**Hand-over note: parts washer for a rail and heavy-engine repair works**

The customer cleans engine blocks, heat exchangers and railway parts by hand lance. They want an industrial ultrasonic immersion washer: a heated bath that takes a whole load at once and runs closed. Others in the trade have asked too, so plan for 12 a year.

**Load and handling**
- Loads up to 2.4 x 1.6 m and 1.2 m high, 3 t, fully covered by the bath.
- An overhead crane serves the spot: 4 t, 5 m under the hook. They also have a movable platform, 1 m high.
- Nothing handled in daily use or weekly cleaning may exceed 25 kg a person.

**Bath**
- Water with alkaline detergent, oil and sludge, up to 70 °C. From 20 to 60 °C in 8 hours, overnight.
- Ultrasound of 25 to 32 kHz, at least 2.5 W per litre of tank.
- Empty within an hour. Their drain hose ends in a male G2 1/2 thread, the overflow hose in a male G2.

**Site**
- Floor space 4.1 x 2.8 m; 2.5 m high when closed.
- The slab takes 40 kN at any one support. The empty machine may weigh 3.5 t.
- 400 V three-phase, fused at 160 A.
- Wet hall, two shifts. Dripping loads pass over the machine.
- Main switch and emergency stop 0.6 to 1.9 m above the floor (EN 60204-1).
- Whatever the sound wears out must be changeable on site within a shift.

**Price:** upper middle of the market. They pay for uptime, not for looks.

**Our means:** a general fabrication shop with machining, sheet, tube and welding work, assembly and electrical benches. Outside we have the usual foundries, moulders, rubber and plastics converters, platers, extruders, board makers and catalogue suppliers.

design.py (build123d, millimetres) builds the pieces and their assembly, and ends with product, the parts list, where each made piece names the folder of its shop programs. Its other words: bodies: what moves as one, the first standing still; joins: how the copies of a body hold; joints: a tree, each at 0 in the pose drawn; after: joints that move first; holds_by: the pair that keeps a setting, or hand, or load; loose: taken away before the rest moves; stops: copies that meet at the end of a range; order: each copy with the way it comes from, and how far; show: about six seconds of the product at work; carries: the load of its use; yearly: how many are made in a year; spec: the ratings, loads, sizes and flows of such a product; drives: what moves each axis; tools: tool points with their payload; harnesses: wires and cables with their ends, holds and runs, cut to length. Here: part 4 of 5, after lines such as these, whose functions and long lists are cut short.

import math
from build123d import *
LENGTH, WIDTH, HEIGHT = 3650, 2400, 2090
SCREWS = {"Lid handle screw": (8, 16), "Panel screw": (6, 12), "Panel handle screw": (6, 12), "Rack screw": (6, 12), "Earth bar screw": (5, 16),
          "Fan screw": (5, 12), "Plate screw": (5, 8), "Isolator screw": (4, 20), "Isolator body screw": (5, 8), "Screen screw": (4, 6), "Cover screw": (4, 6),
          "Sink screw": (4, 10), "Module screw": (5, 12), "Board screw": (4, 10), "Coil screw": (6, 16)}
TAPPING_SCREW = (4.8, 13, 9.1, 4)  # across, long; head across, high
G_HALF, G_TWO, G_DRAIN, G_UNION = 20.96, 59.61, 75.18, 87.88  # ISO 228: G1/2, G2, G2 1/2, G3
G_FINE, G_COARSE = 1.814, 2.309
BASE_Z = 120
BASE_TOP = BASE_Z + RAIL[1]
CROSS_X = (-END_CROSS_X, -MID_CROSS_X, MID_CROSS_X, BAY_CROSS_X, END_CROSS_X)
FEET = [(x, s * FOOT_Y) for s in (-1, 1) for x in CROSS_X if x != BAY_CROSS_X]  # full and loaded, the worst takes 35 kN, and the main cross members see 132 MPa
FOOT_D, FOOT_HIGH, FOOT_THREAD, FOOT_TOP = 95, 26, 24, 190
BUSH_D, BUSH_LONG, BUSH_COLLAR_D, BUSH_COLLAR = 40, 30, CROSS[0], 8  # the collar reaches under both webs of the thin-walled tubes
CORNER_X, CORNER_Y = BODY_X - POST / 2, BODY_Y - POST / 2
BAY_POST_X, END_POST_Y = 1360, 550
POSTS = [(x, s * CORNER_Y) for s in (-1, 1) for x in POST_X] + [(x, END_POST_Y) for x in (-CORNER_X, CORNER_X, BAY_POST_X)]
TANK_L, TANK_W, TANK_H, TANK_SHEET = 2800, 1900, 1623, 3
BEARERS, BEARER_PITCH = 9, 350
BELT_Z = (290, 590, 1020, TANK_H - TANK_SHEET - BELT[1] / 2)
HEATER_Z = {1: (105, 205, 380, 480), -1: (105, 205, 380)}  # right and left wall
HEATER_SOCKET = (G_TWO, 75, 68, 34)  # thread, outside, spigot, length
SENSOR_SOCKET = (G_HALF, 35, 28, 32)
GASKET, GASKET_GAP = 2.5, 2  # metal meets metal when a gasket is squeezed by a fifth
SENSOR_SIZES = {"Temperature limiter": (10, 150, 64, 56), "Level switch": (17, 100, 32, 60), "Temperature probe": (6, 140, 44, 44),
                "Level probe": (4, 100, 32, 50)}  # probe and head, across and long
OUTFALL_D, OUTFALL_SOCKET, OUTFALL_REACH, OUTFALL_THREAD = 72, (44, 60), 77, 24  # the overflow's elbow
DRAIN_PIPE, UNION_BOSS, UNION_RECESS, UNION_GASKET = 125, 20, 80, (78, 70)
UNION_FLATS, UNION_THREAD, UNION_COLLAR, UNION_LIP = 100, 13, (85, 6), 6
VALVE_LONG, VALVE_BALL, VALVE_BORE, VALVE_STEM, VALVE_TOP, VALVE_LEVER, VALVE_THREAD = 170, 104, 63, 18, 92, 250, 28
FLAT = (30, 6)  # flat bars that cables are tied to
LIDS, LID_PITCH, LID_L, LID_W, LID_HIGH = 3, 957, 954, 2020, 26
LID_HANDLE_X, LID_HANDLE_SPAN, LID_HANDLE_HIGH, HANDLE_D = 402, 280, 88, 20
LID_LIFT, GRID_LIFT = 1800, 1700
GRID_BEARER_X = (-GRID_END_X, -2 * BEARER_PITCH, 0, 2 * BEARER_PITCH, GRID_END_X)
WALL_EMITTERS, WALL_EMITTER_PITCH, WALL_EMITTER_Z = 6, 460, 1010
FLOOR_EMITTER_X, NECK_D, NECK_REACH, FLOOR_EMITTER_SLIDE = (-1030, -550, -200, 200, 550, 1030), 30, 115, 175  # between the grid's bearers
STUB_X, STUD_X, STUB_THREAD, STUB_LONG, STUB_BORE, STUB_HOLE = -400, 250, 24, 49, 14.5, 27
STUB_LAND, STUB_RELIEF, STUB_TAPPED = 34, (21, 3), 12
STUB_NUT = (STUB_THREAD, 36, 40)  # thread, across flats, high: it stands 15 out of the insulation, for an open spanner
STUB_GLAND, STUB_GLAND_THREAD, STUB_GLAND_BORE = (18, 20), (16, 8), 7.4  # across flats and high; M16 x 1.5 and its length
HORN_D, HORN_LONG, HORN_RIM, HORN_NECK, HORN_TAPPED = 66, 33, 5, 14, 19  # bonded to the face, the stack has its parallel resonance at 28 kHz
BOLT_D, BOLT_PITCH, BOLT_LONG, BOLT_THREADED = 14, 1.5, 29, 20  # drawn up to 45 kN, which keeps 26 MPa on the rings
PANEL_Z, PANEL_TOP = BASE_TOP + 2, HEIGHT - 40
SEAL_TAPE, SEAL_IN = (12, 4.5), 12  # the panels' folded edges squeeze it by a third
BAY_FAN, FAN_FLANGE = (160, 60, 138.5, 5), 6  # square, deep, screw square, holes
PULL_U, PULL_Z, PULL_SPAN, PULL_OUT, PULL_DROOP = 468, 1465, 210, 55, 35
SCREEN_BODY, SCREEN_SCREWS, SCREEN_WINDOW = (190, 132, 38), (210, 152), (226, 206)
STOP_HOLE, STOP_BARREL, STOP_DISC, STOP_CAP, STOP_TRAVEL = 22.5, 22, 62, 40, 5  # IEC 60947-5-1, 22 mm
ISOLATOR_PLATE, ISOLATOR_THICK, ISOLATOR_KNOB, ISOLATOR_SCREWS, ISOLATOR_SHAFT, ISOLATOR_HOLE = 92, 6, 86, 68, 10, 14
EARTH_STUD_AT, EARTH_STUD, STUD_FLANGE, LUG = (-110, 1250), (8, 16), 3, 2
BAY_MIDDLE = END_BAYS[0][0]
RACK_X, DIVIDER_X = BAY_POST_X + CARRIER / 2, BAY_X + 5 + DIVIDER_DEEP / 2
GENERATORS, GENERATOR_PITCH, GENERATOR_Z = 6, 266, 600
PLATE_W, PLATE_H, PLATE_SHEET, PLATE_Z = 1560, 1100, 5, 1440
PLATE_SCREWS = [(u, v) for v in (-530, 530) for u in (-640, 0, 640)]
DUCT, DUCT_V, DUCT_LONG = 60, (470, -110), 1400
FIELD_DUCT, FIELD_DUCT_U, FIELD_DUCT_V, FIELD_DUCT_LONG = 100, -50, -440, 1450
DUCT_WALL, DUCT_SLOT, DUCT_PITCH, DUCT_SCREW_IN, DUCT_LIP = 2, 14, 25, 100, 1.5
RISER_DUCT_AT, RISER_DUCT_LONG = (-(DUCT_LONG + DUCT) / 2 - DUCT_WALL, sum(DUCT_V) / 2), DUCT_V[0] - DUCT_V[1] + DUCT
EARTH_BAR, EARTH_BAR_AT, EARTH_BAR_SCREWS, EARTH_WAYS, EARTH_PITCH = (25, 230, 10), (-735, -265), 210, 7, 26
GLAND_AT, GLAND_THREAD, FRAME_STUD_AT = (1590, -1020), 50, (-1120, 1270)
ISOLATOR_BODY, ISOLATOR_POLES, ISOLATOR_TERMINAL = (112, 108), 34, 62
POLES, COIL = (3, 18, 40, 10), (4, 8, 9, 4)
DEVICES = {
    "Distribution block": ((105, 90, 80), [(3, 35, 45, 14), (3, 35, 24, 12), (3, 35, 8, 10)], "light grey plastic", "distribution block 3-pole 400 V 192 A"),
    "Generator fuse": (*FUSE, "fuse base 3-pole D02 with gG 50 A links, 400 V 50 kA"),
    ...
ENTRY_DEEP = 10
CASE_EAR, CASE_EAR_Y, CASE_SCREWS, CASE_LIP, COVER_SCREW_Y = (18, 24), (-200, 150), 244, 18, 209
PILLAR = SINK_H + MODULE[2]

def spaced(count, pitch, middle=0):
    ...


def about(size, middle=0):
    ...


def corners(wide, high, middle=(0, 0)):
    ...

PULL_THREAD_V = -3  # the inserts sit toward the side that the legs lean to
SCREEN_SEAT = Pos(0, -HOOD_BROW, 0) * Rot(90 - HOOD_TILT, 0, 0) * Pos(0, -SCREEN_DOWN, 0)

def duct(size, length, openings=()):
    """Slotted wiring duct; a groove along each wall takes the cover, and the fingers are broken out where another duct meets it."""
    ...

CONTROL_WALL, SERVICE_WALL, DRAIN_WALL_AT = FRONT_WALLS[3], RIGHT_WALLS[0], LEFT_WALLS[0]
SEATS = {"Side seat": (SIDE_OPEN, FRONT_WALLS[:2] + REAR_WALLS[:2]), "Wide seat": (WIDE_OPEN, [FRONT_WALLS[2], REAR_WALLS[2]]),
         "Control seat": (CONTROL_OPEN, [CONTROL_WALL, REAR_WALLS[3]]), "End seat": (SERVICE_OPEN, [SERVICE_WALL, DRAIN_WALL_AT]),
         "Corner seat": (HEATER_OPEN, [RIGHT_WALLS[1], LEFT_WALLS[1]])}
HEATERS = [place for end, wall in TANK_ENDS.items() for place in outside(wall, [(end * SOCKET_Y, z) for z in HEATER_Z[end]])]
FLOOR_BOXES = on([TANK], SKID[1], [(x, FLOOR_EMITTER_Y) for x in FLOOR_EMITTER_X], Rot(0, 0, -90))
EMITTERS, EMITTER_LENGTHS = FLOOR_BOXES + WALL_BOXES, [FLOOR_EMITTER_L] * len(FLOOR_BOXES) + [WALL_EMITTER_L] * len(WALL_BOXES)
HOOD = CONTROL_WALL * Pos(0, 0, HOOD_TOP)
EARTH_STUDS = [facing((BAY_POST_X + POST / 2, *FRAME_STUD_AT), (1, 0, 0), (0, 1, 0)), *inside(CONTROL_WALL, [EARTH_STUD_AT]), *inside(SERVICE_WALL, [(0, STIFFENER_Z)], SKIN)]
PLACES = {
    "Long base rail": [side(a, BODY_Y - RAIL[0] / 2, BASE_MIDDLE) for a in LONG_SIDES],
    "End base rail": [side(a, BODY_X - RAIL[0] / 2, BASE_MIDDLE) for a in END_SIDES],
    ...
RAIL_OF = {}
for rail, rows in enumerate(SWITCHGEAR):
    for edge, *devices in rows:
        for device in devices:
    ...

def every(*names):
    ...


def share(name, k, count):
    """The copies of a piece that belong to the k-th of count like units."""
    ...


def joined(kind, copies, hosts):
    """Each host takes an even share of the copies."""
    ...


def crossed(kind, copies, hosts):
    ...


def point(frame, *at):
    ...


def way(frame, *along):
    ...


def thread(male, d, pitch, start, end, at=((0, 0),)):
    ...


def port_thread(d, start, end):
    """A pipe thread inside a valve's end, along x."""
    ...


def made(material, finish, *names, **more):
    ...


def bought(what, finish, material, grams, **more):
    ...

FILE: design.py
STEEL, WET_STEEL, BRIGHT = "stainless steel 304", "stainless steel 316L", "stainless steel"
INSULATION = [name for name in PLACES if "insulation" in name]
PANELS = [name for name in PLACES if name.endswith(" panel")]
RIMS = ["Front rim", "Rear rim", "Left rim", "Right rim"]
TANK_WALLS = ["Tank front wall", "Tank rear wall", "Tank left wall", "Tank right wall"]
VALVE, ISOLATOR, STOP = "ball valve G2 1/2 with G3 union nut, full bore, stainless, PTFE seats", "main switch 3-pole 160 A 400 V, lockable", "emergency stop switch 22 mm, latching, 2 NC"
BAY_FAN_NAME, CASE_FAN_NAME = "axial fan 160 x 160 x 60, brushless motor 24 V 24 W, ball bearings, terminal box", "axial fan 120 x 120 x 25, brushless motor 24 V 6 W"
TOUCH_SCREEN = "touch screen 8.4 in, 24 V 10 W"
BAY_SEALS = ["Control seal", "Service seal"]
DUCTS = ["Wiring duct", "Riser duct", "Field duct"]
DUCT_COVERS = [f"{name} cover" for name in DUCTS]
STUB_TIP = GASKET_GAP - STUB_LONG
STUB_THREADS = thread(True, STUB_THREAD, 2, -STUB_RELIEF[1], STUB_TIP)

PIECES = {
    **made(STEEL, BRIGHT, "Long base rail", "End base rail", "Cross member", "Main cross member", "Bay sill", "Girder", "Post", "Long top rail", "Cross top rail",
           "Tank floor", *TANK_WALLS, "Floor bearer", "Long stiffener", "End stiffener", "Heater rest", "Drain neck", "Cable tray", *RIMS,
           "Lid", "Lid rib", "Lid eye", "Grid bearer", "Grid bar", *PANELS, "Panel stiffener", "Screen hood", "Hood cheek", *SEATS,
           "Fender", "Emitter skid", "Overflow trough", "Overflow hood", "Overflow pipe", "Grid hanger",
           "Bay partition", "Bay divider", "Bay floor", "Generator carrier", "Plate carrier", "Isolator bracket"),
    **made(STEEL, BRIGHT, "Foot bush", threads=thread(False, FOOT_THREAD, 3, -BUSH_COLLAR, BUSH_LONG)),
    **made(STEEL, BRIGHT, "Heater socket", threads=thread(False, G_TWO, G_COARSE, HEATER_SOCKET[3] - GASKET_GAP, -TANK_SHEET)),
    **made(STEEL, BRIGHT, "Sensor socket", threads=thread(False, G_HALF, G_FINE, SENSOR_SOCKET[3], -TANK_SHEET)),
    **made(STEEL, BRIGHT, "Drain pipe", threads=thread(True, G_UNION, G_COARSE, DRAIN_PIPE, DRAIN_PIPE - UNION_BOSS)),
    **made(WET_STEEL, BRIGHT, "Emitter face", "Emitter back", "Floor emitter face", "Floor emitter back"),
    **made(WET_STEEL, BRIGHT, "Emitter stud", threads=STUB_THREADS),
    **made(WET_STEEL, BRIGHT, "Emitter stub", "Emitter neck", threads=STUB_THREADS + thread(False, STUB_GLAND_THREAD[0], 1.5, STUB_TIP, STUB_TIP + STUB_TAPPED)),
    **made("rubber FKM", "black rubber", "Stub gasket", "Neck gasket", "Heater gasket", "Union gasket"),  # peroxide cured, for oil and alkali
    **made("foam", "black rubber", *INSULATION),  # closed-cell EPDM, 0.04 W/mK
    **made("foam", "black rubber", "Lid mat"),  # closed-cell chloroprene, 0.05 W/mK, for oil
    **made("aluminium 7075-T6", "aluminium", "Transducer horn", threads=thread(False, BOLT_D, BOLT_PITCH, HORN_LONG, HORN_LONG - HORN_TAPPED)),
    **made("brass C260", "brass", "Electrode", "Floor electrode"),
    **made("alloy steel 42CrMo4", "blackened steel", "Back mass", threads=thread(True, BOLT_D, BOLT_PITCH, -BOLT_LONG, BOLT_THREADED - BOLT_LONG)),
    **made("galvanised steel DX51D", "zinc steel", "Mounting plate", "Generator chassis", "Generator cover", "Air baffle"),
    **made("aluminium 6063-T6", "aluminium", "Heat sink"),
    **made("FR4", "green plastic", "Generator board"),
    **made("copper winding", "copper", "Primary winding", "Secondary winding", "Choke winding"),
    **made("phenolic laminate", "brown plastic", "Coil holder"),
    **made(STEEL, BRIGHT, "Cable riser", "Cable rung"),
    **{name: {"bought": f"ISO7380 M{d}x{length}", "finish": BRIGHT, "material": STEEL} for name, (d, length) in SCREWS.items()},
    "Generator fan screw": {"bought": f"TAPPING {TAPPING_SCREW[0]}x{TAPPING_SCREW[1]}", "finish": "zinc steel"},
    "Piezo ring pair": bought("pair of poled hard PZT rings 50 x 17 x 6.5, with two electrode foils and PTFE sleeve", "#d9cf9f plastic", "ceramic PZT", 185),
    "Foot lock nut": {"bought": f"ISO4035 M{FOOT_THREAD}", "finish": BRIGHT, "material": STEEL},
    "Stub nut": bought(f"tall hexagon nut M{STUB_THREAD} x 2, {STUB_NUT[2]} high", BRIGHT, STEEL, 230, threads=thread(False, STUB_THREAD, 2, 0, STUB_NUT[2])),  # with medium thread lock
    "Earth nut": {"bought": "ISO7040 M8", "finish": BRIGHT, "material": STEEL},
    "Earth stud": bought("flanged weld stud M8 x 16", BRIGHT, STEEL, 13, threads=thread(True, 8, 1.25, STUD_FLANGE, EARTH_STUD[1])),
    "Levelling foot": bought("levelling foot M24, 50 kN, stainless with rubber pad", "chrome", STEEL, 1200, threads=thread(True, FOOT_THREAD, 3, FOOT_HIGH + 16, FOOT_TOP)),
    "Stub gland": bought("cable gland M16 x 1.5, IP68 at 5 bar, stainless with FKM seals", BRIGHT, WET_STEEL, 24, threads=thread(True, STUB_GLAND_THREAD[0], 1.5, 0, -STUB_GLAND_THREAD[1])),
    **{name: bought(f"self-adhesive closed-cell EPDM sealing tape {SEAL_TAPE[0]} x {SEAL_TAPE[1]}", "black rubber", "foam", grams) for name, grams in zip(BAY_SEALS, (32, 41))},
    "Overflow elbow": bought("elbow DN50, 90 deg, socket weld to G2", BRIGHT, STEEL, 1150,
                             threads=[{"male": False, "d": G_TWO, "pitch": G_COARSE, "from": [0, -OUTFALL_REACH, 0], "to": [0, OUTFALL_THREAD - OUTFALL_REACH, 0]}]),
    "Drain elbow": bought("butt-weld elbow DN65, 90 deg, EN 10253", BRIGHT, STEEL, 970),
    "Drain valve body": bought(VALVE, BRIGHT, "stainless steel 316", 4200, threads=port_thread(G_DRAIN, -VALVE_LONG / 2, VALVE_THREAD - VALVE_LONG / 2)),
    "Drain valve nut": bought(VALVE, BRIGHT, "stainless steel 316", 650, threads=port_thread(G_UNION, VALVE_LONG / 2 + UNION_THREAD, VALVE_LONG / 2 - UNION_COLLAR[1])),
    "Drain valve lever": bought(VALVE, "#1f4fa8 plastic", "stainless steel 316", 2600),
    "Immersion heater": bought("screw-plug immersion heater G2, 400 V 9000 W, three-phase, with three-pole manual-reset thermal cut-out in the bundle", BRIGHT, WET_STEEL, 3600,
                               threads=thread(True, G_TWO, G_COARSE, 0, -24)),
    "Temperature limiter": bought("thermal cut-out 95 C, manual reset, pocket G1/2", BRIGHT, WET_STEEL, 350, threads=thread(True, G_HALF, G_FINE, 0, -14)),
    "Level switch": bought("vibrating fork level switch G1/2, 24 V, open when dry", BRIGHT, WET_STEEL, 280, threads=thread(True, G_HALF, G_FINE, 0, -14)),
    "Temperature probe": bought("Pt100 temperature sensor G1/2", BRIGHT, WET_STEEL, 220, threads=thread(True, G_HALF, G_FINE, 0, -14)),
    "Level probe": bought("conductive level sensor G1/2, 24 V", BRIGHT, WET_STEEL, 200, threads=thread(True, G_HALF, G_FINE, 0, -14)),
    "Lid handle": bought("bow handle 280, M8 inserts", "black plastic", "PA6-GF30", 190, threads=thread(False, 8, 1.25, 0, 16, [(x, 0) for x in about(LID_HANDLE_SPAN)])),
    "Panel handle": bought("slanted bow handle 210, M6 inserts", "black plastic", "PA6-GF30", 135, threads=thread(False, 6, 1, 0, 12, [(x, PULL_THREAD_V) for x in about(PULL_SPAN)])),
    "Bay fan": bought(BAY_FAN_NAME, "dark grey paint", "aluminium A380", 750, threads=thread(False, 5, 0.8, 0, 6, corners(BAY_FAN[2], BAY_FAN[2]))),
    "Bay fan impeller": bought(BAY_FAN_NAME, "dark grey plastic", "PBT-GF30 V0", 250),
    "Generator fan": bought(CASE_FAN_NAME, "black plastic", "PBT-GF30 V0", 120),
    "Generator fan impeller": bought(CASE_FAN_NAME, "black plastic", "PBT-GF30 V0", 60),
    "Fan guard": bought("wire finger guard 160", "chrome", STEEL, 85),
    "Fan filter": bought("snap-on fan filter 160 with pleated G3 filter mat", "light grey plastic", "PP V0", 70),
    "Touch screen": bought(TOUCH_SCREEN, "#9a9ca2 paint", "aluminium A380", 1000, threads=thread(False, 4, 0.7, 0, 6, corners(*SCREEN_SCREWS))),
    "Touch screen glass": bought(TOUCH_SCREEN, "#e9edf7 plastic", "PET", 60),
    "Stop button collar": bought(STOP, "yellow plastic", "PA6", 25, threads=thread(True, STOP_BARREL, 1, 0, -24)),
    "Emergency stop button": bought(STOP, "red plastic", "PA6", 20),
    "Stop contact block": bought("contact block 2 NC with ring nut M22", "black plastic", "PA6 V0", 35, threads=thread(False, STOP_BARREL, 1, 0, -24)),
    "Isolator plate": bought(ISOLATOR, "yellow plastic", "PA6 V0", 55),
    "Isolator knob": bought(ISOLATOR, "red plastic", "PA6 V0", 90),
    "Isolator body": bought(ISOLATOR, "dark grey plastic", "PA6-GF30 V0", 1100, threads=thread(False, 4, 0.7, 0, -12, corners(ISOLATOR_SCREWS, ISOLATOR_SCREWS))),
    "Warning sign": bought("self-adhesive warning sign, triangle", "yellow plastic", "PVC", 3),
    "Mandatory sign": bought("self-adhesive mandatory sign, disc", "#3a35c8 plastic", "PVC", 3),
    "Cable entry": bought("snap-in grommet plate, 5 bundles", "grey rubber", "rubber EPDM", 110),
    "Supply gland": bought("cable gland M50 x 1.5", "grey plastic", "PA6", 85, threads=thread(True, GLAND_THREAD, 1.5, 0, -14)),
    "Gland nut": bought("gland lock nut M50 x 1.5", "grey plastic", "PA6", 11, threads=thread(False, GLAND_THREAD, 1.5, 0, 8)),
    "DIN rail": bought("DIN rail 35 x 7.5, EN 60715", "zinc steel", "steel DC01", 390),
    "Wiring duct": bought("slotted wiring duct 60 x 60 x 1400", "grey plastic", "PVC", 600),
    "Riser duct": bought("slotted wiring duct 60 x 60 x 640", "grey plastic", "PVC", 240),
    "Field duct": bought("slotted wiring duct 100 x 100 x 1450", "grey plastic", "PVC", 900),
    "Wiring duct cover": bought("wiring duct cover 60 x 1400", "grey plastic", "PVC", 220),
    "Riser duct cover": bought("wiring duct cover 60 x 640", "grey plastic", "PVC", 100),
    "Field duct cover": bought("wiring duct cover 100 x 1450", "grey plastic", "PVC", 380),
    "Earth bar": bought("earth bar 7-way M8", "brass", "brass C260", 530),
    "Power module": bought("IGBT module MG1240H-XBN2MM with three-phase rectifier and thermistor, 1200 V 40 A", "white plastic", "PBT-GF30 V0", 180),
    "Board pillar": bought("hexagon spacer M4 x 72, male and female", "brass", "brass C360", 25, threads=thread(True, 4, 0.7, 0, -6) + thread(False, 4, 0.7, PILLAR, PILLAR - 10)),
    "Transformer core": bought("ferrite ring core 102 x 66 x 30", "dark grey plastic", "ferrite MnZn", 660),
    "Choke core": bought("iron powder ring core 102 x 57 x 33", "red paint", "powder core iron", 900),
    **{name: bought(what, finish, "PA6 V0", round(math.prod(size) / 1100, -1)) for name, (size, _, finish, what) in DEVICES.items()},
}

# Frame and tank are TIG welded, the stiffeners and bearers in stitches; ribs, panel stiffeners and air baffles are spot welded.
LONG_RAILS, END_RAILS = every("Long base rail"), every("End base rail")
CROSS_MEMBERS = every("Cross member")[:1] + every("Main cross member") + every("Cross member")[1:]
BOX_FACES, BOX_BACKS, BOX_OUTLETS = every("Floor emitter face", "Emitter face"), every("Floor emitter back", "Emitter back"), every("Emitter neck", "Emitter stub")
ELECTRODES = every("Floor electrode", "Electrode")
LONG_WALLS, END_WALLS, ALL_POSTS = every(*TANK_WALLS[:2]), every("Tank right wall", "Tank left wall"), every("Post")
FRONT_BAY_POST, INNER_POST, CORNER_POST, RIGHT_END_POST = (ALL_POSTS[POSTS.index((x, y))] for x in (BAY_POST_X, CORNER_X) for y in (-CORNER_Y, END_POST_Y))
JOINS = [
    *crossed("weld", END_RAILS + CROSS_MEMBERS, LONG_RAILS),
    *crossed("weld", every("Bay sill"), CROSS_MEMBERS[3:]),
    *crossed("weld", every("Girder"), CROSS_MEMBERS[:4]),
    *[[bush, CROSS_MEMBERS[CROSS_X.index(x)], "weld"] for bush, (x, _) in zip(every("Foot bush"), FEET)],
    *[[post, LONG_RAILS[y > 0] if abs(y) == CORNER_Y else END_RAILS[x < 0], "weld"] for post, (x, y) in zip(ALL_POSTS[:-1], POSTS)], [INNER_POST, "Bay sill-1", "weld"],
    *joined("weld", ALL_POSTS[:-3], every("Long top rail")), *joined("weld", ALL_POSTS[-3:], every("Cross top rail")),
    *crossed("weld", every("Cross top rail"), every("Long top rail")),
    *[join for name in SEATS for join in joined("weld", every(name), END_RAILS if name in ("End seat", "Corner seat") else LONG_RAILS)],
    *crossed("weld", every(*TANK_WALLS, "Floor bearer", "Heater rest", "Emitter skid", "Drain neck"), every("Tank floor")),
    *crossed("weld", END_WALLS, LONG_WALLS),
    *crossed("weld", [every("Floor bearer")[BEARERS // 2]], every("Girder")),  # the tank's fixed point: the other bearers slide on the girders as it warms
    *joined("weld", every("Long stiffener"), LONG_WALLS), *joined("weld", every("End stiffener"), END_WALLS),
    *[join for k in range(len(BELT_Z)) for join in crossed("weld", every("End stiffener")[k::len(BELT_Z)], every("Long stiffener")[k::len(BELT_Z)])],
    *joined("weld", every("Heater socket"), END_WALLS), *joined("weld", every("Sensor socket"), END_WALLS[:1]),
    *joined("weld", every("Heater rest", "Fender"), LONG_WALLS[1:]),
    *joined("weld", every("Overflow trough", "Overflow hood"), END_WALLS[1:]), *joined("weld", every("Overflow hood", "Overflow pipe"), every("Overflow trough")),
    *crossed("weld", every("Overflow pipe"), every("Overflow elbow") + share("End stiffener", 1, 2)[:1]),
    *crossed("weld", every("Drain neck", "Drain pipe"), every("Drain elbow")), ["Drain pipe-1", "Floor bearer-1", "weld"],
    *crossed("weld", every("Cable tray")[:1], CROSS_MEMBERS[:4]), *joined("weld", every("Cable tray")[1:], share("Long stiffener", 1, 2)[1:3]),
    *crossed("weld", every("Cable riser"), share("End stiffener", 0, 2)[:3]),
    *crossed("weld", every("Cable rung")[:2], [FRONT_BAY_POST, CORNER_POST]), *crossed("weld", every("Cable rung")[2:], share("End stiffener", 1, 2)[:2]),
    *joined("weld", every(*RIMS), every(*TANK_WALLS)), *crossed("weld", every(*RIMS[2:]), every(*RIMS[:2])),
    *joined("weld", every(*RIMS), every("Long top rail") + every("Cross top rail")[:2]),  # tacks in the middle of each side
    *crossed("weld", every("Bay partition", "Generator carrier", "Plate carrier"), [FRONT_BAY_POST, INNER_POST]),
    *crossed("weld", every("Isolator bracket"), [FRONT_BAY_POST, CORNER_POST]),
    *crossed("weld", every("Bay divider"), [INNER_POST, RIGHT_END_POST]),
    *crossed("weld", every("Bay floor"), [CROSS_MEMBERS[-1], LONG_RAILS[0], "Bay partition-1"]),
    *joined("weld", every("Lid rib"), every("Lid")), *joined("weld", every("Lid eye"), every("Lid")), *joined("glue", every("Lid mat"), every("Lid")),
    *crossed("weld", every("Grid bar"), every("Grid bearer")), *joined("weld", every("Grid hanger"), every("Grid bearer")[::len(GRID_BEARER_X) - 1]),
    *joined("weld", every("Panel stiffener"), every("Service panel", "Service panel", "Drain panel")),
    *crossed("weld", every("Hood cheek"), every("Screen hood", "Control panel")), ["Screen hood-1", "Control panel-1", "weld"],
    *joined("weld", every("Earth stud"), [FRONT_BAY_POST, "Control panel-1", "Panel stiffener-1"]),
    *joined("weld", BOX_BACKS, BOX_FACES), *joined("weld", BOX_OUTLETS, BOX_BACKS), *joined("weld", every("Emitter stud"), every("Emitter back")),
    *joined("weld", every("Air baffle"), every("Generator chassis")),
    *joined("glue", every("Transducer horn"), BOX_FACES),  # toughened epoxy on blasted faces, cured in an oven
    *[join for k in (0, 1) for join in joined("solder", every("Piezo ring pair"), ELECTRODES[k::2])],
    *crossed("glue", every("Control seal"), [FRONT_BAY_POST, CORNER_POST]), *crossed("glue", every("Service seal"), [CORNER_POST, RIGHT_END_POST]),
    *joined("glue", every("Long insulation B"), LONG_WALLS), *joined("glue", every("End insulation A"), END_WALLS),
    *[[copy, f"Tank {copy.split()[0].lower()} wall-1", "glue"] for copy in every(*INSULATION) if copy.startswith(("Front", "Rear", "Left", "Right"))],
    *joined("glue", every("Floor insulation", "Drain insulation"), every("Tank floor")),
    *joined("glue", every("Warning sign"), ["Side panel-2", "Service panel-1"]), *joined("glue", every("Mandatory sign"), every("Control panel")),
    *[[device, rail, "snap"] for device, rail in RAIL_OF.items()], *joined("snap", every(*DUCT_COVERS), every(*DUCTS)),
    *joined("snap", every("Cable entry"), every("Bay divider")), *joined("snap", every("Fan filter"), every("Bay fan")),
    *joined("solder", every("Power module"), every("Generator board")),
    *joined("glue", every("Primary winding"), every("Transformer core")), *joined("glue", every("Secondary winding"), every("Primary winding")),
    *joined("glue", every("Choke winding"), every("Choke core")),  # each winding is wound on over tape and set in varnish
    *joined("glue", every("Secondary winding"), every("Coil holder")[::2]), *joined("glue", every("Choke winding"), every("Coil holder")[1::2]),  # epoxy, class F
]

# ---------------------------------------------------------------- order of assembly
UP, DOWN, TO_LEFT, TO_RIGHT, TO_FRONT, TO_REAR = [0, 0, 1], [0, 0, -1], [-1, 0, 0], [1, 0, 0], [0, -1, 0], [0, 1, 0]


def put(copies, source=None, travel=100):
    return {"put": copies, "from": source, "travel": travel} if source else {"put": copies}


def unit(name, steps, source, travel):
    """Built on the bench, then put in as one."""
    return [{"group": name, "steps": steps}, put([f"@{name}"], source, travel)]


def emitter_steps(k):
    def own(name):
        return share(name, k, len(EMITTERS))

    dry, along, wall = way(EMITTERS[k], 0, 0, -1), way(EMITTERS[k], -1, 0, 0), k - len(FLOOR_BOXES) + 1
    studs, gasket, slide = ([f"Emitter stud-{wall}"], f"Stub gasket-{wall}", 100) if wall > 0 else ([], f"Neck gasket-{k + 1}", FLOOR_EMITTER_SLIDE)
    return [{"group": f"emitter {k + 1}", "steps": [
                put([BOX_FACES[k]]),
                *unit(f"transducers {k + 1}", [put(own("Transducer horn")), put(own("Piezo ring pair"), dry), put(own("Back mass"), dry)], dry, 100),
                put([ELECTRODES[2 * k]], along, EMITTER_LENGTHS[k]), put([ELECTRODES[2 * k + 1]], dry),
                *unit(f"emitter back {k + 1}", [put([BOX_BACKS[k]]), put([BOX_OUTLETS[k], *studs], TO_REAR)], dry, 100),
                put(own("Stub gland"), TO_REAR), put([gasket], TO_REAR)]},
            {"put": [f"@emitter {k + 1}"], "path": [[0, -slide, 0], [0, 0, GRID_LIFT]]},
            put(every("Stub nut")[k::WALL_EMITTERS][:1 + len(studs)], TO_REAR, 70)]

def generator_steps(k):
    def own(*names):
        return [copy for name in names for copy in share(name, k, GENERATORS)]

    def wound(core, *windings):
        return unit(f"{core.lower()} {k + 1}", [put(own(core)), *[{"put": own(w), "in_place": "wound"} for w in windings]], TO_RIGHT, 200)

    return unit(f"generator {k + 1}", [
        put(own("Generator chassis")), put(own("Air baffle"), TO_RIGHT, 200), {"put": own("Generator fan", "Generator fan impeller"), "path": [[0, 0, CASE_LIP], [200, 0, 0]]},
        put(own("Generator fan screw"), DOWN), put(own("Heat sink"), TO_RIGHT, 200), put(own("Sink screw"), TO_LEFT),
        put(own("Coil holder"), TO_RIGHT, 200), put(own("Coil screw"), TO_LEFT),
        *wound("Transformer core", "Primary winding", "Secondary winding"), *wound("Choke core", "Choke winding"),
        *[put(own(name), TO_RIGHT, 200) for name in ("Power module", "Module screw", "Board pillar")],
        {"put": own("Generator board"), "path": [[8, 0, 0], [0, 0, -CASE_LIP - 2], [200, 0, 0]]},
        put(own("Board screw"), TO_RIGHT, 200)], TO_RIGHT, 500)


def hang(what, wall):
    """A panel goes up behind the rim with its lower edge held out; it is swung in, and sinks with its hooks behind the seat."""
    return {"put": [what], "turn": {"at": point(wall, 0, 450, PANEL_TOP + 10), "axis": way(wall, -1, 0, 0), "angle": 2.4}, "path": [way(wall, 0, -1.7, -40), way(wall, 0, -200, 0)]}


def lid_steps(k):
    return unit(f"lid {k + 1}", [put(share("Lid", k, LIDS)), put(share("Lid rib", k, LIDS), DOWN), put(share("Lid eye", k, LIDS), UP), put(share("Lid mat", k, LIDS), UP), put(share("Lid handle", k, LIDS), UP), put(share("Lid handle screw", k, LIDS), DOWN)], UP, 100)


def each_along_its_axis(name, travel):
    """One step for the copies that point the same way."""
    ways = [way(place, 0, 0, 1) for place in PLACES[name]]
    return [put([copy for copy, w in zip(every(name), ways) if w == source], source, travel) for k, source in enumerate(ways) if source not in ways[:k]]


SCREEN_OUT, SCREEN_IN = way(HOOD * SCREEN_SEAT, 0, 0, 1), way(HOOD * SCREEN_SEAT, 0, 0, -1)
END_INSULATION = every(*[name for name in INSULATION if name.startswith(("End", "Left", "Right"))])
ORDER = [
    put(LONG_RAILS[:1]), put(CROSS_MEMBERS, UP, 200), put(END_RAILS, UP, 200), put(LONG_RAILS[1:], TO_REAR), put(every("Bay sill"), UP, 200),
    put(every("Foot bush"), DOWN, 50), put(every("Girder"), UP), put(every("Cable tray")[:1], UP, 200),
    put(every("Foot lock nut"), DOWN, 50), put(every("Levelling foot"), DOWN),
    *unit("tank", [
        put(every("Tank floor")), put(every("Floor bearer"), DOWN), put(LONG_WALLS, UP), put(END_WALLS[:1], TO_RIGHT), put(END_WALLS[1:], TO_LEFT),
        *each_along_its_axis("Heater socket", 100), put(every("Sensor socket"), TO_RIGHT), put(every("Heater rest", "Fender", "Emitter skid"), UP, GRID_LIFT),
        put(every("Overflow trough"), TO_LEFT), put(every("Overflow hood"), TO_LEFT, 200),
        put(share("Long stiffener", 0, 2), TO_FRONT), put(share("Long stiffener", 1, 2), TO_REAR),
        put(share("End stiffener", 0, 2), TO_RIGHT, 150), put(share("End stiffener", 1, 2), TO_LEFT, 150), put(every("Cable tray")[1:], TO_REAR),
        put(every("Cable riser"), TO_RIGHT), put(every("Cable rung")[2:], TO_LEFT),
        {"put": every("Overflow pipe"), "path": [[0, 0, -10], [-150, 0, 0]]}, put(every("Overflow elbow"), DOWN),
        put(every("Drain neck"), DOWN), put(every("Drain elbow"), DOWN), put(every("Drain pipe"), TO_LEFT, 250)], UP, 100),
    put(ALL_POSTS, UP, HEIGHT), put(every("Bay partition"), UP, HEIGHT), put(every("Long top rail"), UP), put(every("Cross top rail"), UP),
    put(every("Generator carrier", "Plate carrier"), TO_RIGHT, 500), put(every("Bay floor"), TO_RIGHT, 500),
    {"put": every("Bay divider"), "path": [[0, 50, 0], [500, 0, 0]]}, put(every("Earth stud")[:1], TO_RIGHT, 50), put(every("Cable rung")[:2], TO_FRONT),
    {"put": every("Isolator bracket"), "path": [[0, 100, 0], [500, 0, 0]]},
    *[put([copy], way(wall, 0, -1, 0), 50) for name, (_, walls) in SEATS.items() for copy, wall in zip(every(name), walls)],
    *[{"put": every(name), "path": [way(PLACES[name][0], 0, -30, 0), [0, 0, 100]]} for name in RIMS],
    put(every("Floor insulation") + every("Drain insulation")[1:], TO_FRONT, WIDTH), put(every("Drain insulation")[:1], TO_REAR, WIDTH),
    put(END_INSULATION[:-1], TO_FRONT, WIDTH), put(END_INSULATION[-1:], TO_REAR, WIDTH),
    put(every(*[name for name in INSULATION if name.startswith(("Long", "Front", "Rear"))]), TO_LEFT, LENGTH),
    *[step for k in range(len(EMITTERS)) for step in emitter_steps(k)],
    *each_along_its_axis("Heater gasket", 700), *each_along_its_axis("Immersion heater", 1600),
    put(every(*SENSOR_SIZES), TO_RIGHT, 800), put(every("Union gasket"), TO_LEFT, 250),
    {"put": every("Drain valve body", "Drain valve lever", "Drain valve nut"), "path": [[-UNION_THREAD - 1, 0, 0], [0, 0, 20], [-250, 0, 0]]},
    put(every("Cable entry"), TO_FRONT, 50), put(every("Supply gland"), UP, 50), put(every("Gland nut"), DOWN, 130), put(every("Earth nut")[:1], TO_RIGHT, 50),
    *unit("switchgear", [
        put(every("Mounting plate")), put(every("DIN rail", *DUCTS, "Earth bar"), TO_RIGHT), put(every("Plate screw", "Earth bar screw"), TO_RIGHT, 150),
        *[put(list(RAIL_OF)[k::2], TO_RIGHT, 150) for k in (0, 1)]], TO_RIGHT, 500),
    put(every("Rack screw")[:len(PLATE_SCREWS)], TO_RIGHT, 500),
    *[step for k in range(GENERATORS) for step in generator_steps(k)], put(every("Rack screw")[len(PLATE_SCREWS):], TO_RIGHT, 500),
    put(every("Generator cover"), TO_RIGHT, 500), put(every("Cover screw"), TO_RIGHT, 500),
    {"put": every("Isolator body"), "path": [[0, 100, 0], [400, 0, 0]]}, put(every("Isolator body screw"), TO_REAR),
    put(every("Control seal"), TO_FRONT), put(every("Service seal"), TO_RIGHT),
    {"group": "control panel", "steps": [
        put(every("Control panel")), put(every("Screen hood"), TO_FRONT), put(every("Hood cheek"), TO_FRONT, 150), put(every("Earth stud")[1:2], TO_REAR),
        put(every("Earth nut")[1:2], TO_REAR), put(every("Touch screen", "Touch screen glass"), SCREEN_OUT), put(every("Screen screw"), SCREEN_IN, 60),
        put(every("Stop button collar", "Emergency stop button"), TO_FRONT), put(every("Stop contact block"), TO_REAR)]},
    hang("@control panel", CONTROL_WALL), put(every("Isolator plate", "Isolator knob"), TO_FRONT), put(every("Isolator screw"), TO_FRONT), put(every(*DUCT_COVERS), TO_RIGHT, 500),
    {"group": "service panel", "steps": [
        put(every("Service panel")), put(every("Panel stiffener")[:2], TO_LEFT), put(every("Earth stud")[2:], TO_LEFT), put(every("Earth nut")[2:], TO_LEFT),
        put(every("Panel handle"), TO_RIGHT), put(every("Panel handle screw"), TO_LEFT),
        *[put(list(pair), TO_LEFT) for pair in zip(every("Bay fan"), every("Bay fan impeller"))], put(every("Fan guard"), TO_RIGHT), put(every("Fan screw"), TO_RIGHT),
        put(every("Fan filter"), TO_LEFT)]},
    hang("@service panel", SERVICE_WALL),
    {"group": "drain panel", "steps": [put(every("Drain panel")), put(every("Panel stiffener")[2:], TO_RIGHT)]}, hang("@drain panel", DRAIN_WALL_AT),
    *[hang(copy, wall) for name in ("Side panel", "Wide panel", "Corner panel", "Vent panel") for copy, wall in zip(every(name), PLACES[name])],
    *each_along_its_axis("Panel screw", 50), *each_along_its_axis("Warning sign", 50), put(every("Mandatory sign"), TO_FRONT),
    *unit("grid", [put(every("Grid bar")[:1]), put(every("Grid bearer"), DOWN), put(every("Grid bar")[1:], UP), put(every("Grid hanger"), UP, 200)], UP, GRID_LIFT),
    *[step for k in range(LIDS) for step in lid_steps(k)],
]

# ---------------------------------------------------------------- what moves
LID_NAMES = [f"lid {k + 1}" for k in range(LIDS)]
# Each fan: its joint, frame, impeller, place, N m and degrees a second.
FANS = [(f"{name.lower()} {k + 1}", f"{name}-{k + 1}", f"{name} impeller-{k + 1}", place, torque, 6 * rpm)
        for name, torque, rpm in (("Bay fan", 0.06, 2700), ("Generator fan", 0.012, 3000)) for k, place in enumerate(PLACES[name])]
VALVE_AT = point(PLACES["Drain valve body"][0], 0, 0, 0)
WATER_NEWTONS = round(TANK_L * TANK_W * TANK_H * 9.81e-6, -2)


# ================================================================ wiring
# Supply: 400 V three-phase with PE, 135 A, fused 160 A on site; 4 x 70 mm2 through the gland to the isolator, and on to the distribution block.
#   Nothing thinner than 25 mm2 lies behind the site's fuse alone. Each load's earth core ends on a PE terminal; the rail joins these to the earth bar's wires.
# Heaters: 400 V, 7 x 13 A; master contactor, 63 A fuses and a contactor for each stage (right four, left three), C20 breakers, 4 mm2 to the terminals, 4 x 2.5 mm2 silicone.
# Generators: 400 V, 6 x 7 A; 50 A fuses, generator contactor, C10 breakers, terminals, 4 x 1.5 mm2; 24 V, enable and "running" by screened 4 x 0.5 mm2.
# Emitters: 530 to 680 V at 28 kHz, 12 x 5 A, two to a generator, from 1000 V terminals; screened silicone 2 x 1.5 mm2, through a gland and soldered to the electrodes.
# Control: 24 V, 10 A, from the C6 breaker and the power supply. The protector's channels: PLC 2 A, safety relay 2 A, generators and level probe 4 A,
#   bay fans 6 A (4 x 1 A, 2 x 0.75 mm2 to each pair), touch screen 2 A. Each generator feeds its own fan with 0.25 A.
#   The 24 V circuits run in sheathed cable, which separates them from the 400 V wires in the ducts.
# Safety: the stop button's two contacts open the safety relay, which drops the generator and the master contactor and checks their mirror contacts.
#   The limiter and the level switch, 300 above the highest heater, each open the relay's heating output; each heater also has a cut-out of its own.
#   The PLC heats and enables only while the level probe is wet, and reads the Pt100 by its module.
HARNESSES = []
ABOVE, BELOW = 1, -1
PHASES = ("L1", "L2", "L3")
PLATE_X = RACK_X + PLATE_SHEET
FIELD_Z, RISER_DUCT_Y = PLATE_Z + FIELD_DUCT_V, BAY_MIDDLE + RISER_DUCT_AT[0]
LEVEL_DUCTS = [*[(copy, PLATE_Z + v, DUCT) for copy, v in zip(every("Wiring duct"), DUCT_V)], ("Field duct-1", FIELD_Z, FIELD_DUCT)]
RIGHT_HEATERS, LEFT_HEATERS = range(len(HEATER_Z[1])), range(len(HEATER_Z[1]), len(HEATERS))
ON_BENCH, IN_BAY, AT_SWITCH, AT_PANEL = list(RAIL_OF)[1], every("Rack screw")[-1], every("Isolator body screw")[-1], "@control panel"
COLLAR_SUNK = ENTRY_DEEP - 3  # a heavy ferrule's collar stands inside the entry
EMITTER_AMPS = 5
CORE_D = {16: 7.3, 25: 8.7, 50: 11.6, 70: 13.3}  # H07V-K
# Cables: kind, across, radius that they are laid in, colours of the cores.
MAINS_COLOURS = ("brown", "black", "grey", "green-yellow")
SUPPLY_CABLE = ("4x70 cable", 35.8, 140, MAINS_COLOURS)
HEATER_CABLE = ("4x2.5 silicone cable", 9.6, 45, MAINS_COLOURS)
FEED_CABLE = ("4x1.5 cable", 8, 35, MAINS_COLOURS)
EMITTER_CABLE = ("2x1.5 screened silicone cable 1000 V", STUB_GLAND_BORE, 50, ("red", "black", "screen"))
SIGNAL_CABLE = ("4x0.5 screened cable", 6.2, 40, ("brown", "blue", "white", "black"))
SENSOR_CABLE = ("3x0.5 screened silicone cable", 5.6, 40, ("brown", "blue", "black"))
SCREEN_CABLE = ("2x0.75 cable", 5.6, 25, ("brown", "blue"))
STOP_CABLE = ("4x0.75 cable", 6.4, 28, SIGNAL_CABLE[3])
DATA_CABLE = ("Cat6", 6, 30, ())
CONTROL_COLOURS = ("brown", "blue", "white", "black", "grey", "red", "violet")
CONTROL_CABLES = {(cores, size): (f"{cores}x{size} cable", d, round(4 * d), CONTROL_COLOURS)
                  for cores, size, d in ((2, 0.5, 5), (3, 0.5, 5.1), (4, 0.5, 5.7), (6, 0.5, 6.7), (7, 0.5, 6.9), (2, 0.75, 5.6), (2, 1.5, 6.9))}


def moved(at, along, far):
    return [round(a + far * b, 3) for a, b in zip(at, along)]


def cut_length(points, radius):
    """Along the points, with the corners rounded."""
    legs = [Vector(*b) - Vector(*a) for a, b in zip(points, points[1:])]
    turns = [math.radians(a.get_angle(b)) for a, b in zip(legs, legs[1:])]
    return math.ceil(sum(leg.length for leg in legs) - radius * sum(2 * math.tan(turn / 2) - turn for turn in turns))


class Harness:
    def __init__(self, name, after, cable=None):
        self.name, self.ends, self.holds, self.runs, self.wires, self.cables = name, {}, {}, [], [], []
        self.places, self.counts = {}, {}
        self.kind, self.d, self.radius, self.colours = cable or (None, 0, 0, ())
        HARNESSES.append({"name": name, "after": after, "ends": self.ends, "holds": self.holds, "runs": self.runs, "wires": self.wires, "cables": self.cables})

    def at(self, key):
        return self.places[key]

    def end(self, key, end, at=None):
        self.ends[key], self.places[key] = end, end.get("at", at)
        return key

    def hold(self, at, along, **how):
        key = f"h{len(self.holds) + 1}"
        self.holds[key], self.places[key] = {"at": list(at), "along": along, **how}, list(at)
        return key

    def tie(self, copy, face, normal, along, count):
        """Round a bundle of so many cables that lies on a face."""
        key = self.hold(moved(face, normal, self.d / 2 * (1.35 * math.sqrt(count) if count > 2 else count)), along, tie=copy)
        self.counts[key] = count
        return key

    def cover(self, start):
        """Three cables and more are tied into a bundle."""
        return {"cover": "ties"} if self.counts.get(start, 1) > 2 else {}

    def free(self, start, points, stop, slack=0):
        length = cut_length([self.at(start), *points, self.at(stop)], self.radius) + slack
        self.runs.append({"via": [start, length, *map(list, points), stop], **self.cover(start)})

    def straight(self, holds):
        for start, stop in zip(holds, holds[1:]):
            self.free(start, [], stop, 1)

    def dressed(self, start, points, stop):
        self.runs.append({"via": [start, *map(list, points), stop], "dressed": True})

    def laid(self, start, points, stop, duct):
        self.runs.append({"via": [start, *map(list, points), stop], "in": duct})

    def ducted(self, start, points, stop, duct, along):
        """A run that goes so far along a duct; if it only dips in, wires are bent by hand and a cable hangs free."""
        if along > 0.4 * cut_length([self.at(start), *points, self.at(stop)], 0):
            self.laid(start, points, stop, duct)
        elif self.kind:
            self.free(start, points, stop, 6)
        else:
            self.dressed(start, points, stop)

    def pins(self, key, count):
        return list(self.ends[key].get("pins", map(str, range(1, count + 1))))

    def wire(self, start, stop, nets, size, amps):
        for net, a, b in zip(nets, self.pins(start, len(nets)), self.pins(stop, len(nets))):
            colour = "green-yellow" if net == "PE" else "black"
            self.wires.append([net, f"{start}.{a}", f"{stop}.{b}", f"{size} mm2 {colour}", amps])

    def strap(self, start, points, stop, net, size, amps, hold=None):
        """One heavy wire, bent by hand; a hold lies between the two middle points."""
        a, b, half = self.end(f"a{len(self.wires) + 1}", start), self.end(f"b{len(self.wires) + 1}", stop), len(points) // 2
        for run in [(a, points[:half], hold), (hold, points[half:], b)] if hold else [(a, points, b)]:
            self.dressed(*run)
        self.wire(a, b, [net], size, amps)

    def cable(self, start, stop, nets, amps, last_pins=None, other=None):
        kind, d, _, colours = other or (self.kind, self.d, self.radius, self.colours)
        cores = [[net, a, str(b), colour, 0 if net == "PE" else amps] for net, a, b, colour in zip(nets, self.pins(start, len(nets)), last_pins or self.pins(stop, len(nets)), colours)]
        self.cables.append({"kind": kind, "d": d, "from": start, "to": stop, **({"cores": cores} if cores else {"amps": amps})})


def phases(prefix):
    return [f"{prefix}{phase}" for phase in PHASES]


def terminals(copy, face, *ways, row=0):
    """Ferrules in a rail unit's upper or lower face. Ways count from 1; (row, way) names one in another row."""
    name, number = copy.rsplit("-", 1)
    (_, high, _), rows, *_ = DEVICES[name]
    places = [way if isinstance(way, tuple) else (row, way) for way in ways]
    mouth = high / 2 - (COLLAR_SUNK if rows[row][3] >= POLES[3] else 0)
    pins = {f"{'ABC'[r]}{k}": point(PLACES[name][int(number) - 1], spaced(*rows[r][:2])[k - 1], face * mouth, rows[r][2]) for r, k in places}
    return {"on": copy, "by": "ferrule", "at": [round(sum(v) / len(pins), 3) for v in zip(*pins.values())], "out": [0, 0, face], "row": TO_REAR, "pins": pins}


def earth_lug(number, out):
    at = point(PLACES["Earth bar"][0], 0, spaced(EARTH_WAYS, EARTH_PITCH)[number - 1], EARTH_BAR[2])
    return {"on": "Earth bar-1", "by": "ring M8", "at": at, "out": out, "row": TO_RIGHT}


def stud_lug(k, out):
    return {"on": f"Earth stud-{k + 1}", "by": "ring M8", "at": point(EARTH_STUDS[k], 0, 0, STUD_FLANGE), "out": out, "row": way(EARTH_STUDS[k], 0, 0, 1)}


def nearest_slot(y):
    return BAY_MIDDLE + DUCT_PITCH * round((y - BAY_MIDDLE) / DUCT_PITCH)


def into_duct(at, face, lane):
    """The next duct above or below, and the way through its nearest slot to a lane in it: so far from its middle, and from the plate."""
    x, y, z = at
    copy, middle, size = min((duct for duct in LEVEL_DUCTS if (duct[1] - z) * face > 0), key=lambda duct: abs(duct[1] - z))
    gap, slot = middle - face * size / 2 - z, nearest_slot(y)
    bend, level = round(z + 0.4 * gap), middle + lane[0]
    return copy, [(x, y, bend), (PLATE_X + lane[1], round(y + (slot - y) * (level - bend) / (0.6 * gap)), level)]


def next_lane():
    row, column = divmod(len(HARNESSES) % 25, 5)
    return 10 * (column - 2), 15 + 9 * row


def link(name, start, stop, nets, size, amps, cable=None):
    """Single wires or a cable between two units of the plate, through the duct that both face."""
    harness, lane = Harness(name, ON_BENCH, cable), next_lane()
    lead = [] if start["out"][2] else [moved(moved(start["at"], start["out"], 60), TO_RIGHT, 4)]
    (duct, out), (_, back) = into_duct(*lead or [start["at"]], start["out"][2] or ABOVE, lane), into_duct(stop["at"], stop["out"][2], lane)
    a, b, slot = harness.end("a", start), harness.end("b", stop), nearest_slot(out[0][1])
    if slot == nearest_slot(back[0][1]):  # straight across, through two slots that face each other
        harness.dressed(a, [out[0], *((x, slot, z + DUCT_PITCH * end["out"][2]) for (x, _, z), end in ((out[0], start), (back[0], stop))), back[0]], b)
    else:
        harness.ducted(a, lead + out + back[::-1], b, duct, abs(out[-1][1] - back[-1][1]))
    if cable:
        harness.cable(a, b, nets, amps)
    else:
        harness.wire(a, b, nets, size, amps)


def control_link(name, start, stop, nets, size=0.5, amps=0.3):
    link(name, start, stop, nets, size, amps, CONTROL_CABLES[len(nets), size])


def feed(name, prefix, source, row, target, size, amps, holder=None, target_row=0):
    """Three heavy wires side by side, from one unit's lower terminals to another's upper ones; on the same rail they rise through a holder."""
    harness, reach, pitch = Harness(name, ON_BENCH), 3 * CORE_D[size] + 2 * COLLAR_SUNK, CORE_D[size] + 3
    for k, net in enumerate(phases(prefix)):
        start, stop = terminals(source, BELOW, k + 1, row=row), terminals(target, ABOVE, k + 1, row=target_row)
        low, high = moved(start["at"], DOWN, reach + (3 - k) * pitch), moved(stop["at"], UP, reach + k * pitch)
        if holder:
            x, y, face = terminals(holder, ABOVE, 3 - k)["at"]
            grip = harness.hold((x, y, (face + terminals(holder, BELOW, 1)["at"][2]) / 2), UP, by=holder)
            harness.strap(start, [low, (low[0], y, low[2]), (x, y, face - 65), (x, y, face + 15), (high[0], y, high[2]), high], stop, net, size, amps, grip)
        else:
            harness.strap(start, [] if start["at"][:2] == stop["at"][:2] else [low, high], stop, net, size, amps)


def fused_feed(name, prefixes, source, row, fuse, target, size, amps):
    """Three heavy wires loop under the rail into a fuse base, and three loop over it to the next unit; each loop lies round the last."""
    harness, reach, pitch = Harness(f"{name} feed", ON_BENCH), 3 * CORE_D[size] + 2 * COLLAR_SUNK, CORE_D[size] + 3
    for prefix, face, left, right, rows in ((prefixes[0], BELOW, source, fuse, (row, min(row, 1))), (prefixes[1], ABOVE, fuse, target, (0, 0))):
        for k, net in enumerate(phases(prefix)[::face]):
            start, stop = terminals(left, face, 3 - k, row=rows[0]), terminals(right, face, k + 1, row=rows[1])
            level = face * (max(face * end["at"][2] for end in (start, stop)) + reach + k * pitch)
            harness.strap(start, [(*end["at"][:2], level) for end in (start, stop)], stop, net, size, amps)


def bridges(name, prefix, breakers, each):
    """Loops from each breaker's rear terminals to the next one's front terminals."""
    harness = Harness(name, ON_BENCH)
    for n, (source, target) in enumerate(zip(breakers, breakers[1:]), 1):
        for k, net in enumerate(phases(prefix), 1):
            start, stop = terminals(source, ABOVE, k, row=1), terminals(target, ABOVE, k)
            harness.strap(start, [(*end["at"][:2], start["at"][2] + 42) for end in (start, stop)], stop, net, 16, each * (len(breakers) - n))


# ---------------------------------------------------------------- supply, earth and power circuits
def isolator_pole(k, face):
    at = point(PLACES["Isolator body"][0], spaced(3, ISOLATOR_POLES)[k], face * (ISOLATOR_BODY[1] / 2 - COLLAR_SUNK), -ISOLATOR_TERMINAL)
    return {"on": "Isolator body-1", "by": "ferrule", "at": at, "out": [0, 0, face]}


def wire_supply():
    harness = Harness("Supply", AT_SWITCH, SUPPLY_CABLE)
    site = harness.end("site", {"by": "open", "at": [*GLAND_AT, BASE_Z + 10], "out": UP})
    gland = harness.hold((*GLAND_AT, BASE_TOP + 30), UP, by="Supply gland-1")
    ties = [harness.tie(copy, point(place, 0, 0, FLAT[1]), TO_REAR, UP, 1) for copy, place in zip(every("Cable rung")[:2], PLACES["Cable rung"])]
    strip = harness.end("strip", {"by": "strip", "at": moved(harness.at(ties[1]), UP, 60), "along": UP})
    harness.free(site, [], gland)
    harness.free(gland, [moved(harness.at(gland), UP, 90), moved(harness.at(ties[0]), DOWN, 90)], ties[0])
    harness.straight(ties)
    harness.free(ties[1], [], strip)
    harness.cable(site, strip, [*PHASES, "PE"], 135)
    lug = harness.end("PE", earth_lug(EARTH_WAYS, TO_FRONT))
    fork, turn = moved(harness.at(strip), UP, 100), moved(moved(harness.at(lug), TO_FRONT, 60), TO_RIGHT, 7)
    harness.dressed(strip, [fork, moved(moved(turn, UP, 160), TO_RIGHT, 90), moved(turn, UP, 160), turn], lug)  # the longest core, so that it lets go last
    harness.wires.append(["PE", "strip.4", "PE.1", "70 mm2 green-yellow"])
    for k, net in enumerate(PHASES):
        pole = harness.end(net, isolator_pole(k, BELOW))
        harness.dressed(strip, [fork, moved(harness.at(pole), DOWN, 120)], pole)
        harness.wires.append([net, f"strip.{k + 1}", f"{net}.1", f"70 mm2 {MAINS_COLOURS[k]}", 135])

    harness = Harness("Main feed", AT_SWITCH)
    for k, net in enumerate(phases("Q0_")):
        start, stop = isolator_pole(k, ABOVE), terminals("Distribution block-1", ABOVE, k + 1)
        (x, y, _), over = start["at"], moved(stop["at"], UP, 60)
        harness.strap(start, [(x, y, over[2]), (x, *over[1:]), over], stop, net, 70, 135)

    harness = Harness("Frame and control panel earth", AT_PANEL)
    for k, (size, stand) in enumerate(((35, 5), (6, 3))):
        start, stop = stud_lug(k, DOWN), earth_lug(3 + 2 * k, TO_FRONT)
        under, beside = moved(start["at"], start["row"], stand), moved(stop["at"], TO_RIGHT, stand)
        points = [(*under[:2], beside[2])] + [(under[0], beside[1] - 70, beside[2]), moved(beside, TO_FRONT, 45)] * k
        harness.strap(start, points, stop, "PE", size, 0)


def wire_power():
    fused_feed("Generator", ("Q0_", "F1_"), "Distribution block-1", 0, "Generator fuse-1", "Generator contactor-1", 25, 42)
    feed("Heating feed", "Q0_", "Distribution block-1", 1, "Heater master contactor-1", 50, 91, "Wide wire holder-1")
    feed("Control feed", "Q0_", "Distribution block-1", 2, "Control breaker-1", 25, 1, target_row=1)
    fused_feed("Right stage", ("K2_", "F3_"), "Heater master contactor-1", 0, "Heater fuse-1", "Heater contactor-1", 25, 52)
    fused_feed("Left stage", ("K2_", "F4_"), "Heater master contactor-1", 2, "Heater fuse-2", "Heater contactor-2", 25, 39)
    heating = every("Heater breaker")
    for name, prefix, contactor, breakers, size, each in (("Generator", "K1_", "Generator contactor-1", every("Generator breaker"), 16, 7),
                                                          ("Right heater", "K3_", "Heater contactor-1", heating[:LEFT_HEATERS[0]], 25, 13),
                                                          ("Left heater", "K4_", "Heater contactor-2", heating[LEFT_HEATERS[0]:], 25, 13)):
        feed(f"{name} breaker feed", prefix, contactor, 0, breakers[0], size, each * len(breakers))
        bridges(f"{name} bridges", prefix, breakers, each)
    for load, size, amps in (("Generator", 1.5, 7), ("Heater", 4, 13)):
        for k, breaker in enumerate(every(f"{load} breaker")):
            link(f"{load} circuit {k + 1}", terminals(breaker, BELOW, 1, 2, 3), terminals(f"{load} terminals-1", ABOVE, *range(4 * k + 1, 4 * k + 4)), phases(f"{load[0]}{k + 1}_"), size, amps)
    for number, name, last, size in ((6, "Fan socket", 3, 2.5), (4, "Power supply", 4, 2.5), (2, "Generator terminals", 25, 4), (1, "Heater terminals", 29, 6)):
        link(f"{name} earth", earth_lug(number, TO_REAR), terminals(f"{name}-1", ABOVE, last), ["PE"], size, 0)


# ---------------------------------------------------------------- 24 V circuits; terminals of one net on the control strip are bridged
STRIP, RELAY, CONTROLLER, PROTECTOR = every("Control terminals", "Safety relay", "PLC", "Circuit protector")
LEVEL_WAYS, GENERATOR_WAYS = (3, 4, 5), [range(6 + 4 * k, 10 + 4 * k) for k in range(GENERATORS)]


def generator_signals(numbers):
    """The controller's terminal, the strip's way and the net of each signal."""
    return [signal for k in numbers for signal in (((1, 6 + k), GENERATOR_WAYS[k][2], f"ENABLE{k + 1}"), (6 + k, GENERATOR_WAYS[k][3], f"RUNNING{k + 1}"))]


def wire_control():
    link("Power supply input", terminals("Control breaker-1", BELOW, 1, 2, 3), terminals("Power supply-1", ABOVE, 1, 2, 3), phases("F0_"), 1.5, 1)
    control_link("Power supply output", terminals("Power supply-1", BELOW, 2, 3), terminals(PROTECTOR, BELOW, 9, 10), ["24V", "0V"], 1.5, 10)
    for k, (name, stop, amps) in enumerate((("RELAY", terminals(RELAY, ABOVE, 7, 8), 0.2), ("FANS", terminals("Fan socket-1", ABOVE, 1, 2), 4),
                                            ("PLC", terminals(CONTROLLER, ABOVE, 15, 16), 1.5), ("FIELD", terminals(STRIP, ABOVE, 1, 2), 2.2)), 1):
        control_link(f"24 V channel {k + 1}", terminals(PROTECTOR, ABOVE, 2 * k + 1, 2 * k + 2), stop, [f"24V_{name}", "0V"], 0.75, amps)
    control_link("Module supply", terminals(CONTROLLER, BELOW, 11, 12), terminals("Temperature module-1", BELOW, 1, 2), ["24V_PLC", "0V"])
    control_link("Relay commands", terminals(CONTROLLER, BELOW, (1, 3), (1, 4), 3), terminals(RELAY, BELOW, 1, 2, 3, row=1), ["SOUND_ON", "HEAT_ON", "STOPPED"])
    for k, signals in enumerate(([(5, LEVEL_WAYS[2], "LEVEL"), *generator_signals(range(GENERATORS // 2))], generator_signals(range(GENERATORS // 2, GENERATORS))), 1):
        inputs_and_outputs, ways, nets = zip(*signals)
        control_link(f"Controller signals {k}", terminals(CONTROLLER, ABOVE, *inputs_and_outputs), terminals(STRIP, ABOVE, *ways), nets, amps=0.01)
    link("Earth of the 24 V minus", terminals("Power supply-1", BELOW, 4), terminals("Fan socket-1", BELOW, 3), ["PE"], 2.5, 0)


def wire_coils():
    """The safety relay switches and watches the first two contactors, the PLC switches the heater stages; the four cables rise as one bundle."""
    harness = Harness("Contactor coils", ON_BENCH, CONTROL_CABLES[4, 0.5])
    foot, head = (harness.hold((PLATE_X + 14, RISER_DUCT_Y, PLATE_Z + v), UP) for v in about(RISER_DUCT_LONG - 3 * DUCT, RISER_DUCT_AT[1]))
    harness.laid(foot, [], head, "Riser duct-1")
    for k, contactor in enumerate(every("Generator contactor", "Heater master contactor", "Heater contactor")):
        coil, lane = [f"K{k + 1}_COIL", "0V"], (8 * (k // 2), 8 + 7 * (k % 2))
        if k < 2:
            start, stop, nets = terminals(RELAY, ABOVE, *range(4 * k + 1, 4 * k + 5), row=1), terminals(contactor, ABOVE, 1, 2, 3, 4, row=1), [f"K{k + 1}_TEST", *coil, f"K{k + 1}_OPEN"]
        else:
            start, stop, nets = terminals(CONTROLLER, ABOVE, 2 * k - 3, 2 * k - 2, row=1), terminals(contactor, ABOVE, 2, 3, row=1), coil
        for key, end, fork in ((f"out{k + 1}", start, foot), (f"K{k + 1}", stop, head)):
            duct, way_in = into_duct(end["at"], ABOVE, lane)
            harness.laid(harness.end(key, end), [*way_in, (way_in[-1][0], RISER_DUCT_Y, way_in[-1][2])], fork, duct)
        harness.cable(f"out{k + 1}", f"K{k + 1}", nets, 0.3, other=CONTROL_CABLES[len(nets), 0.5])
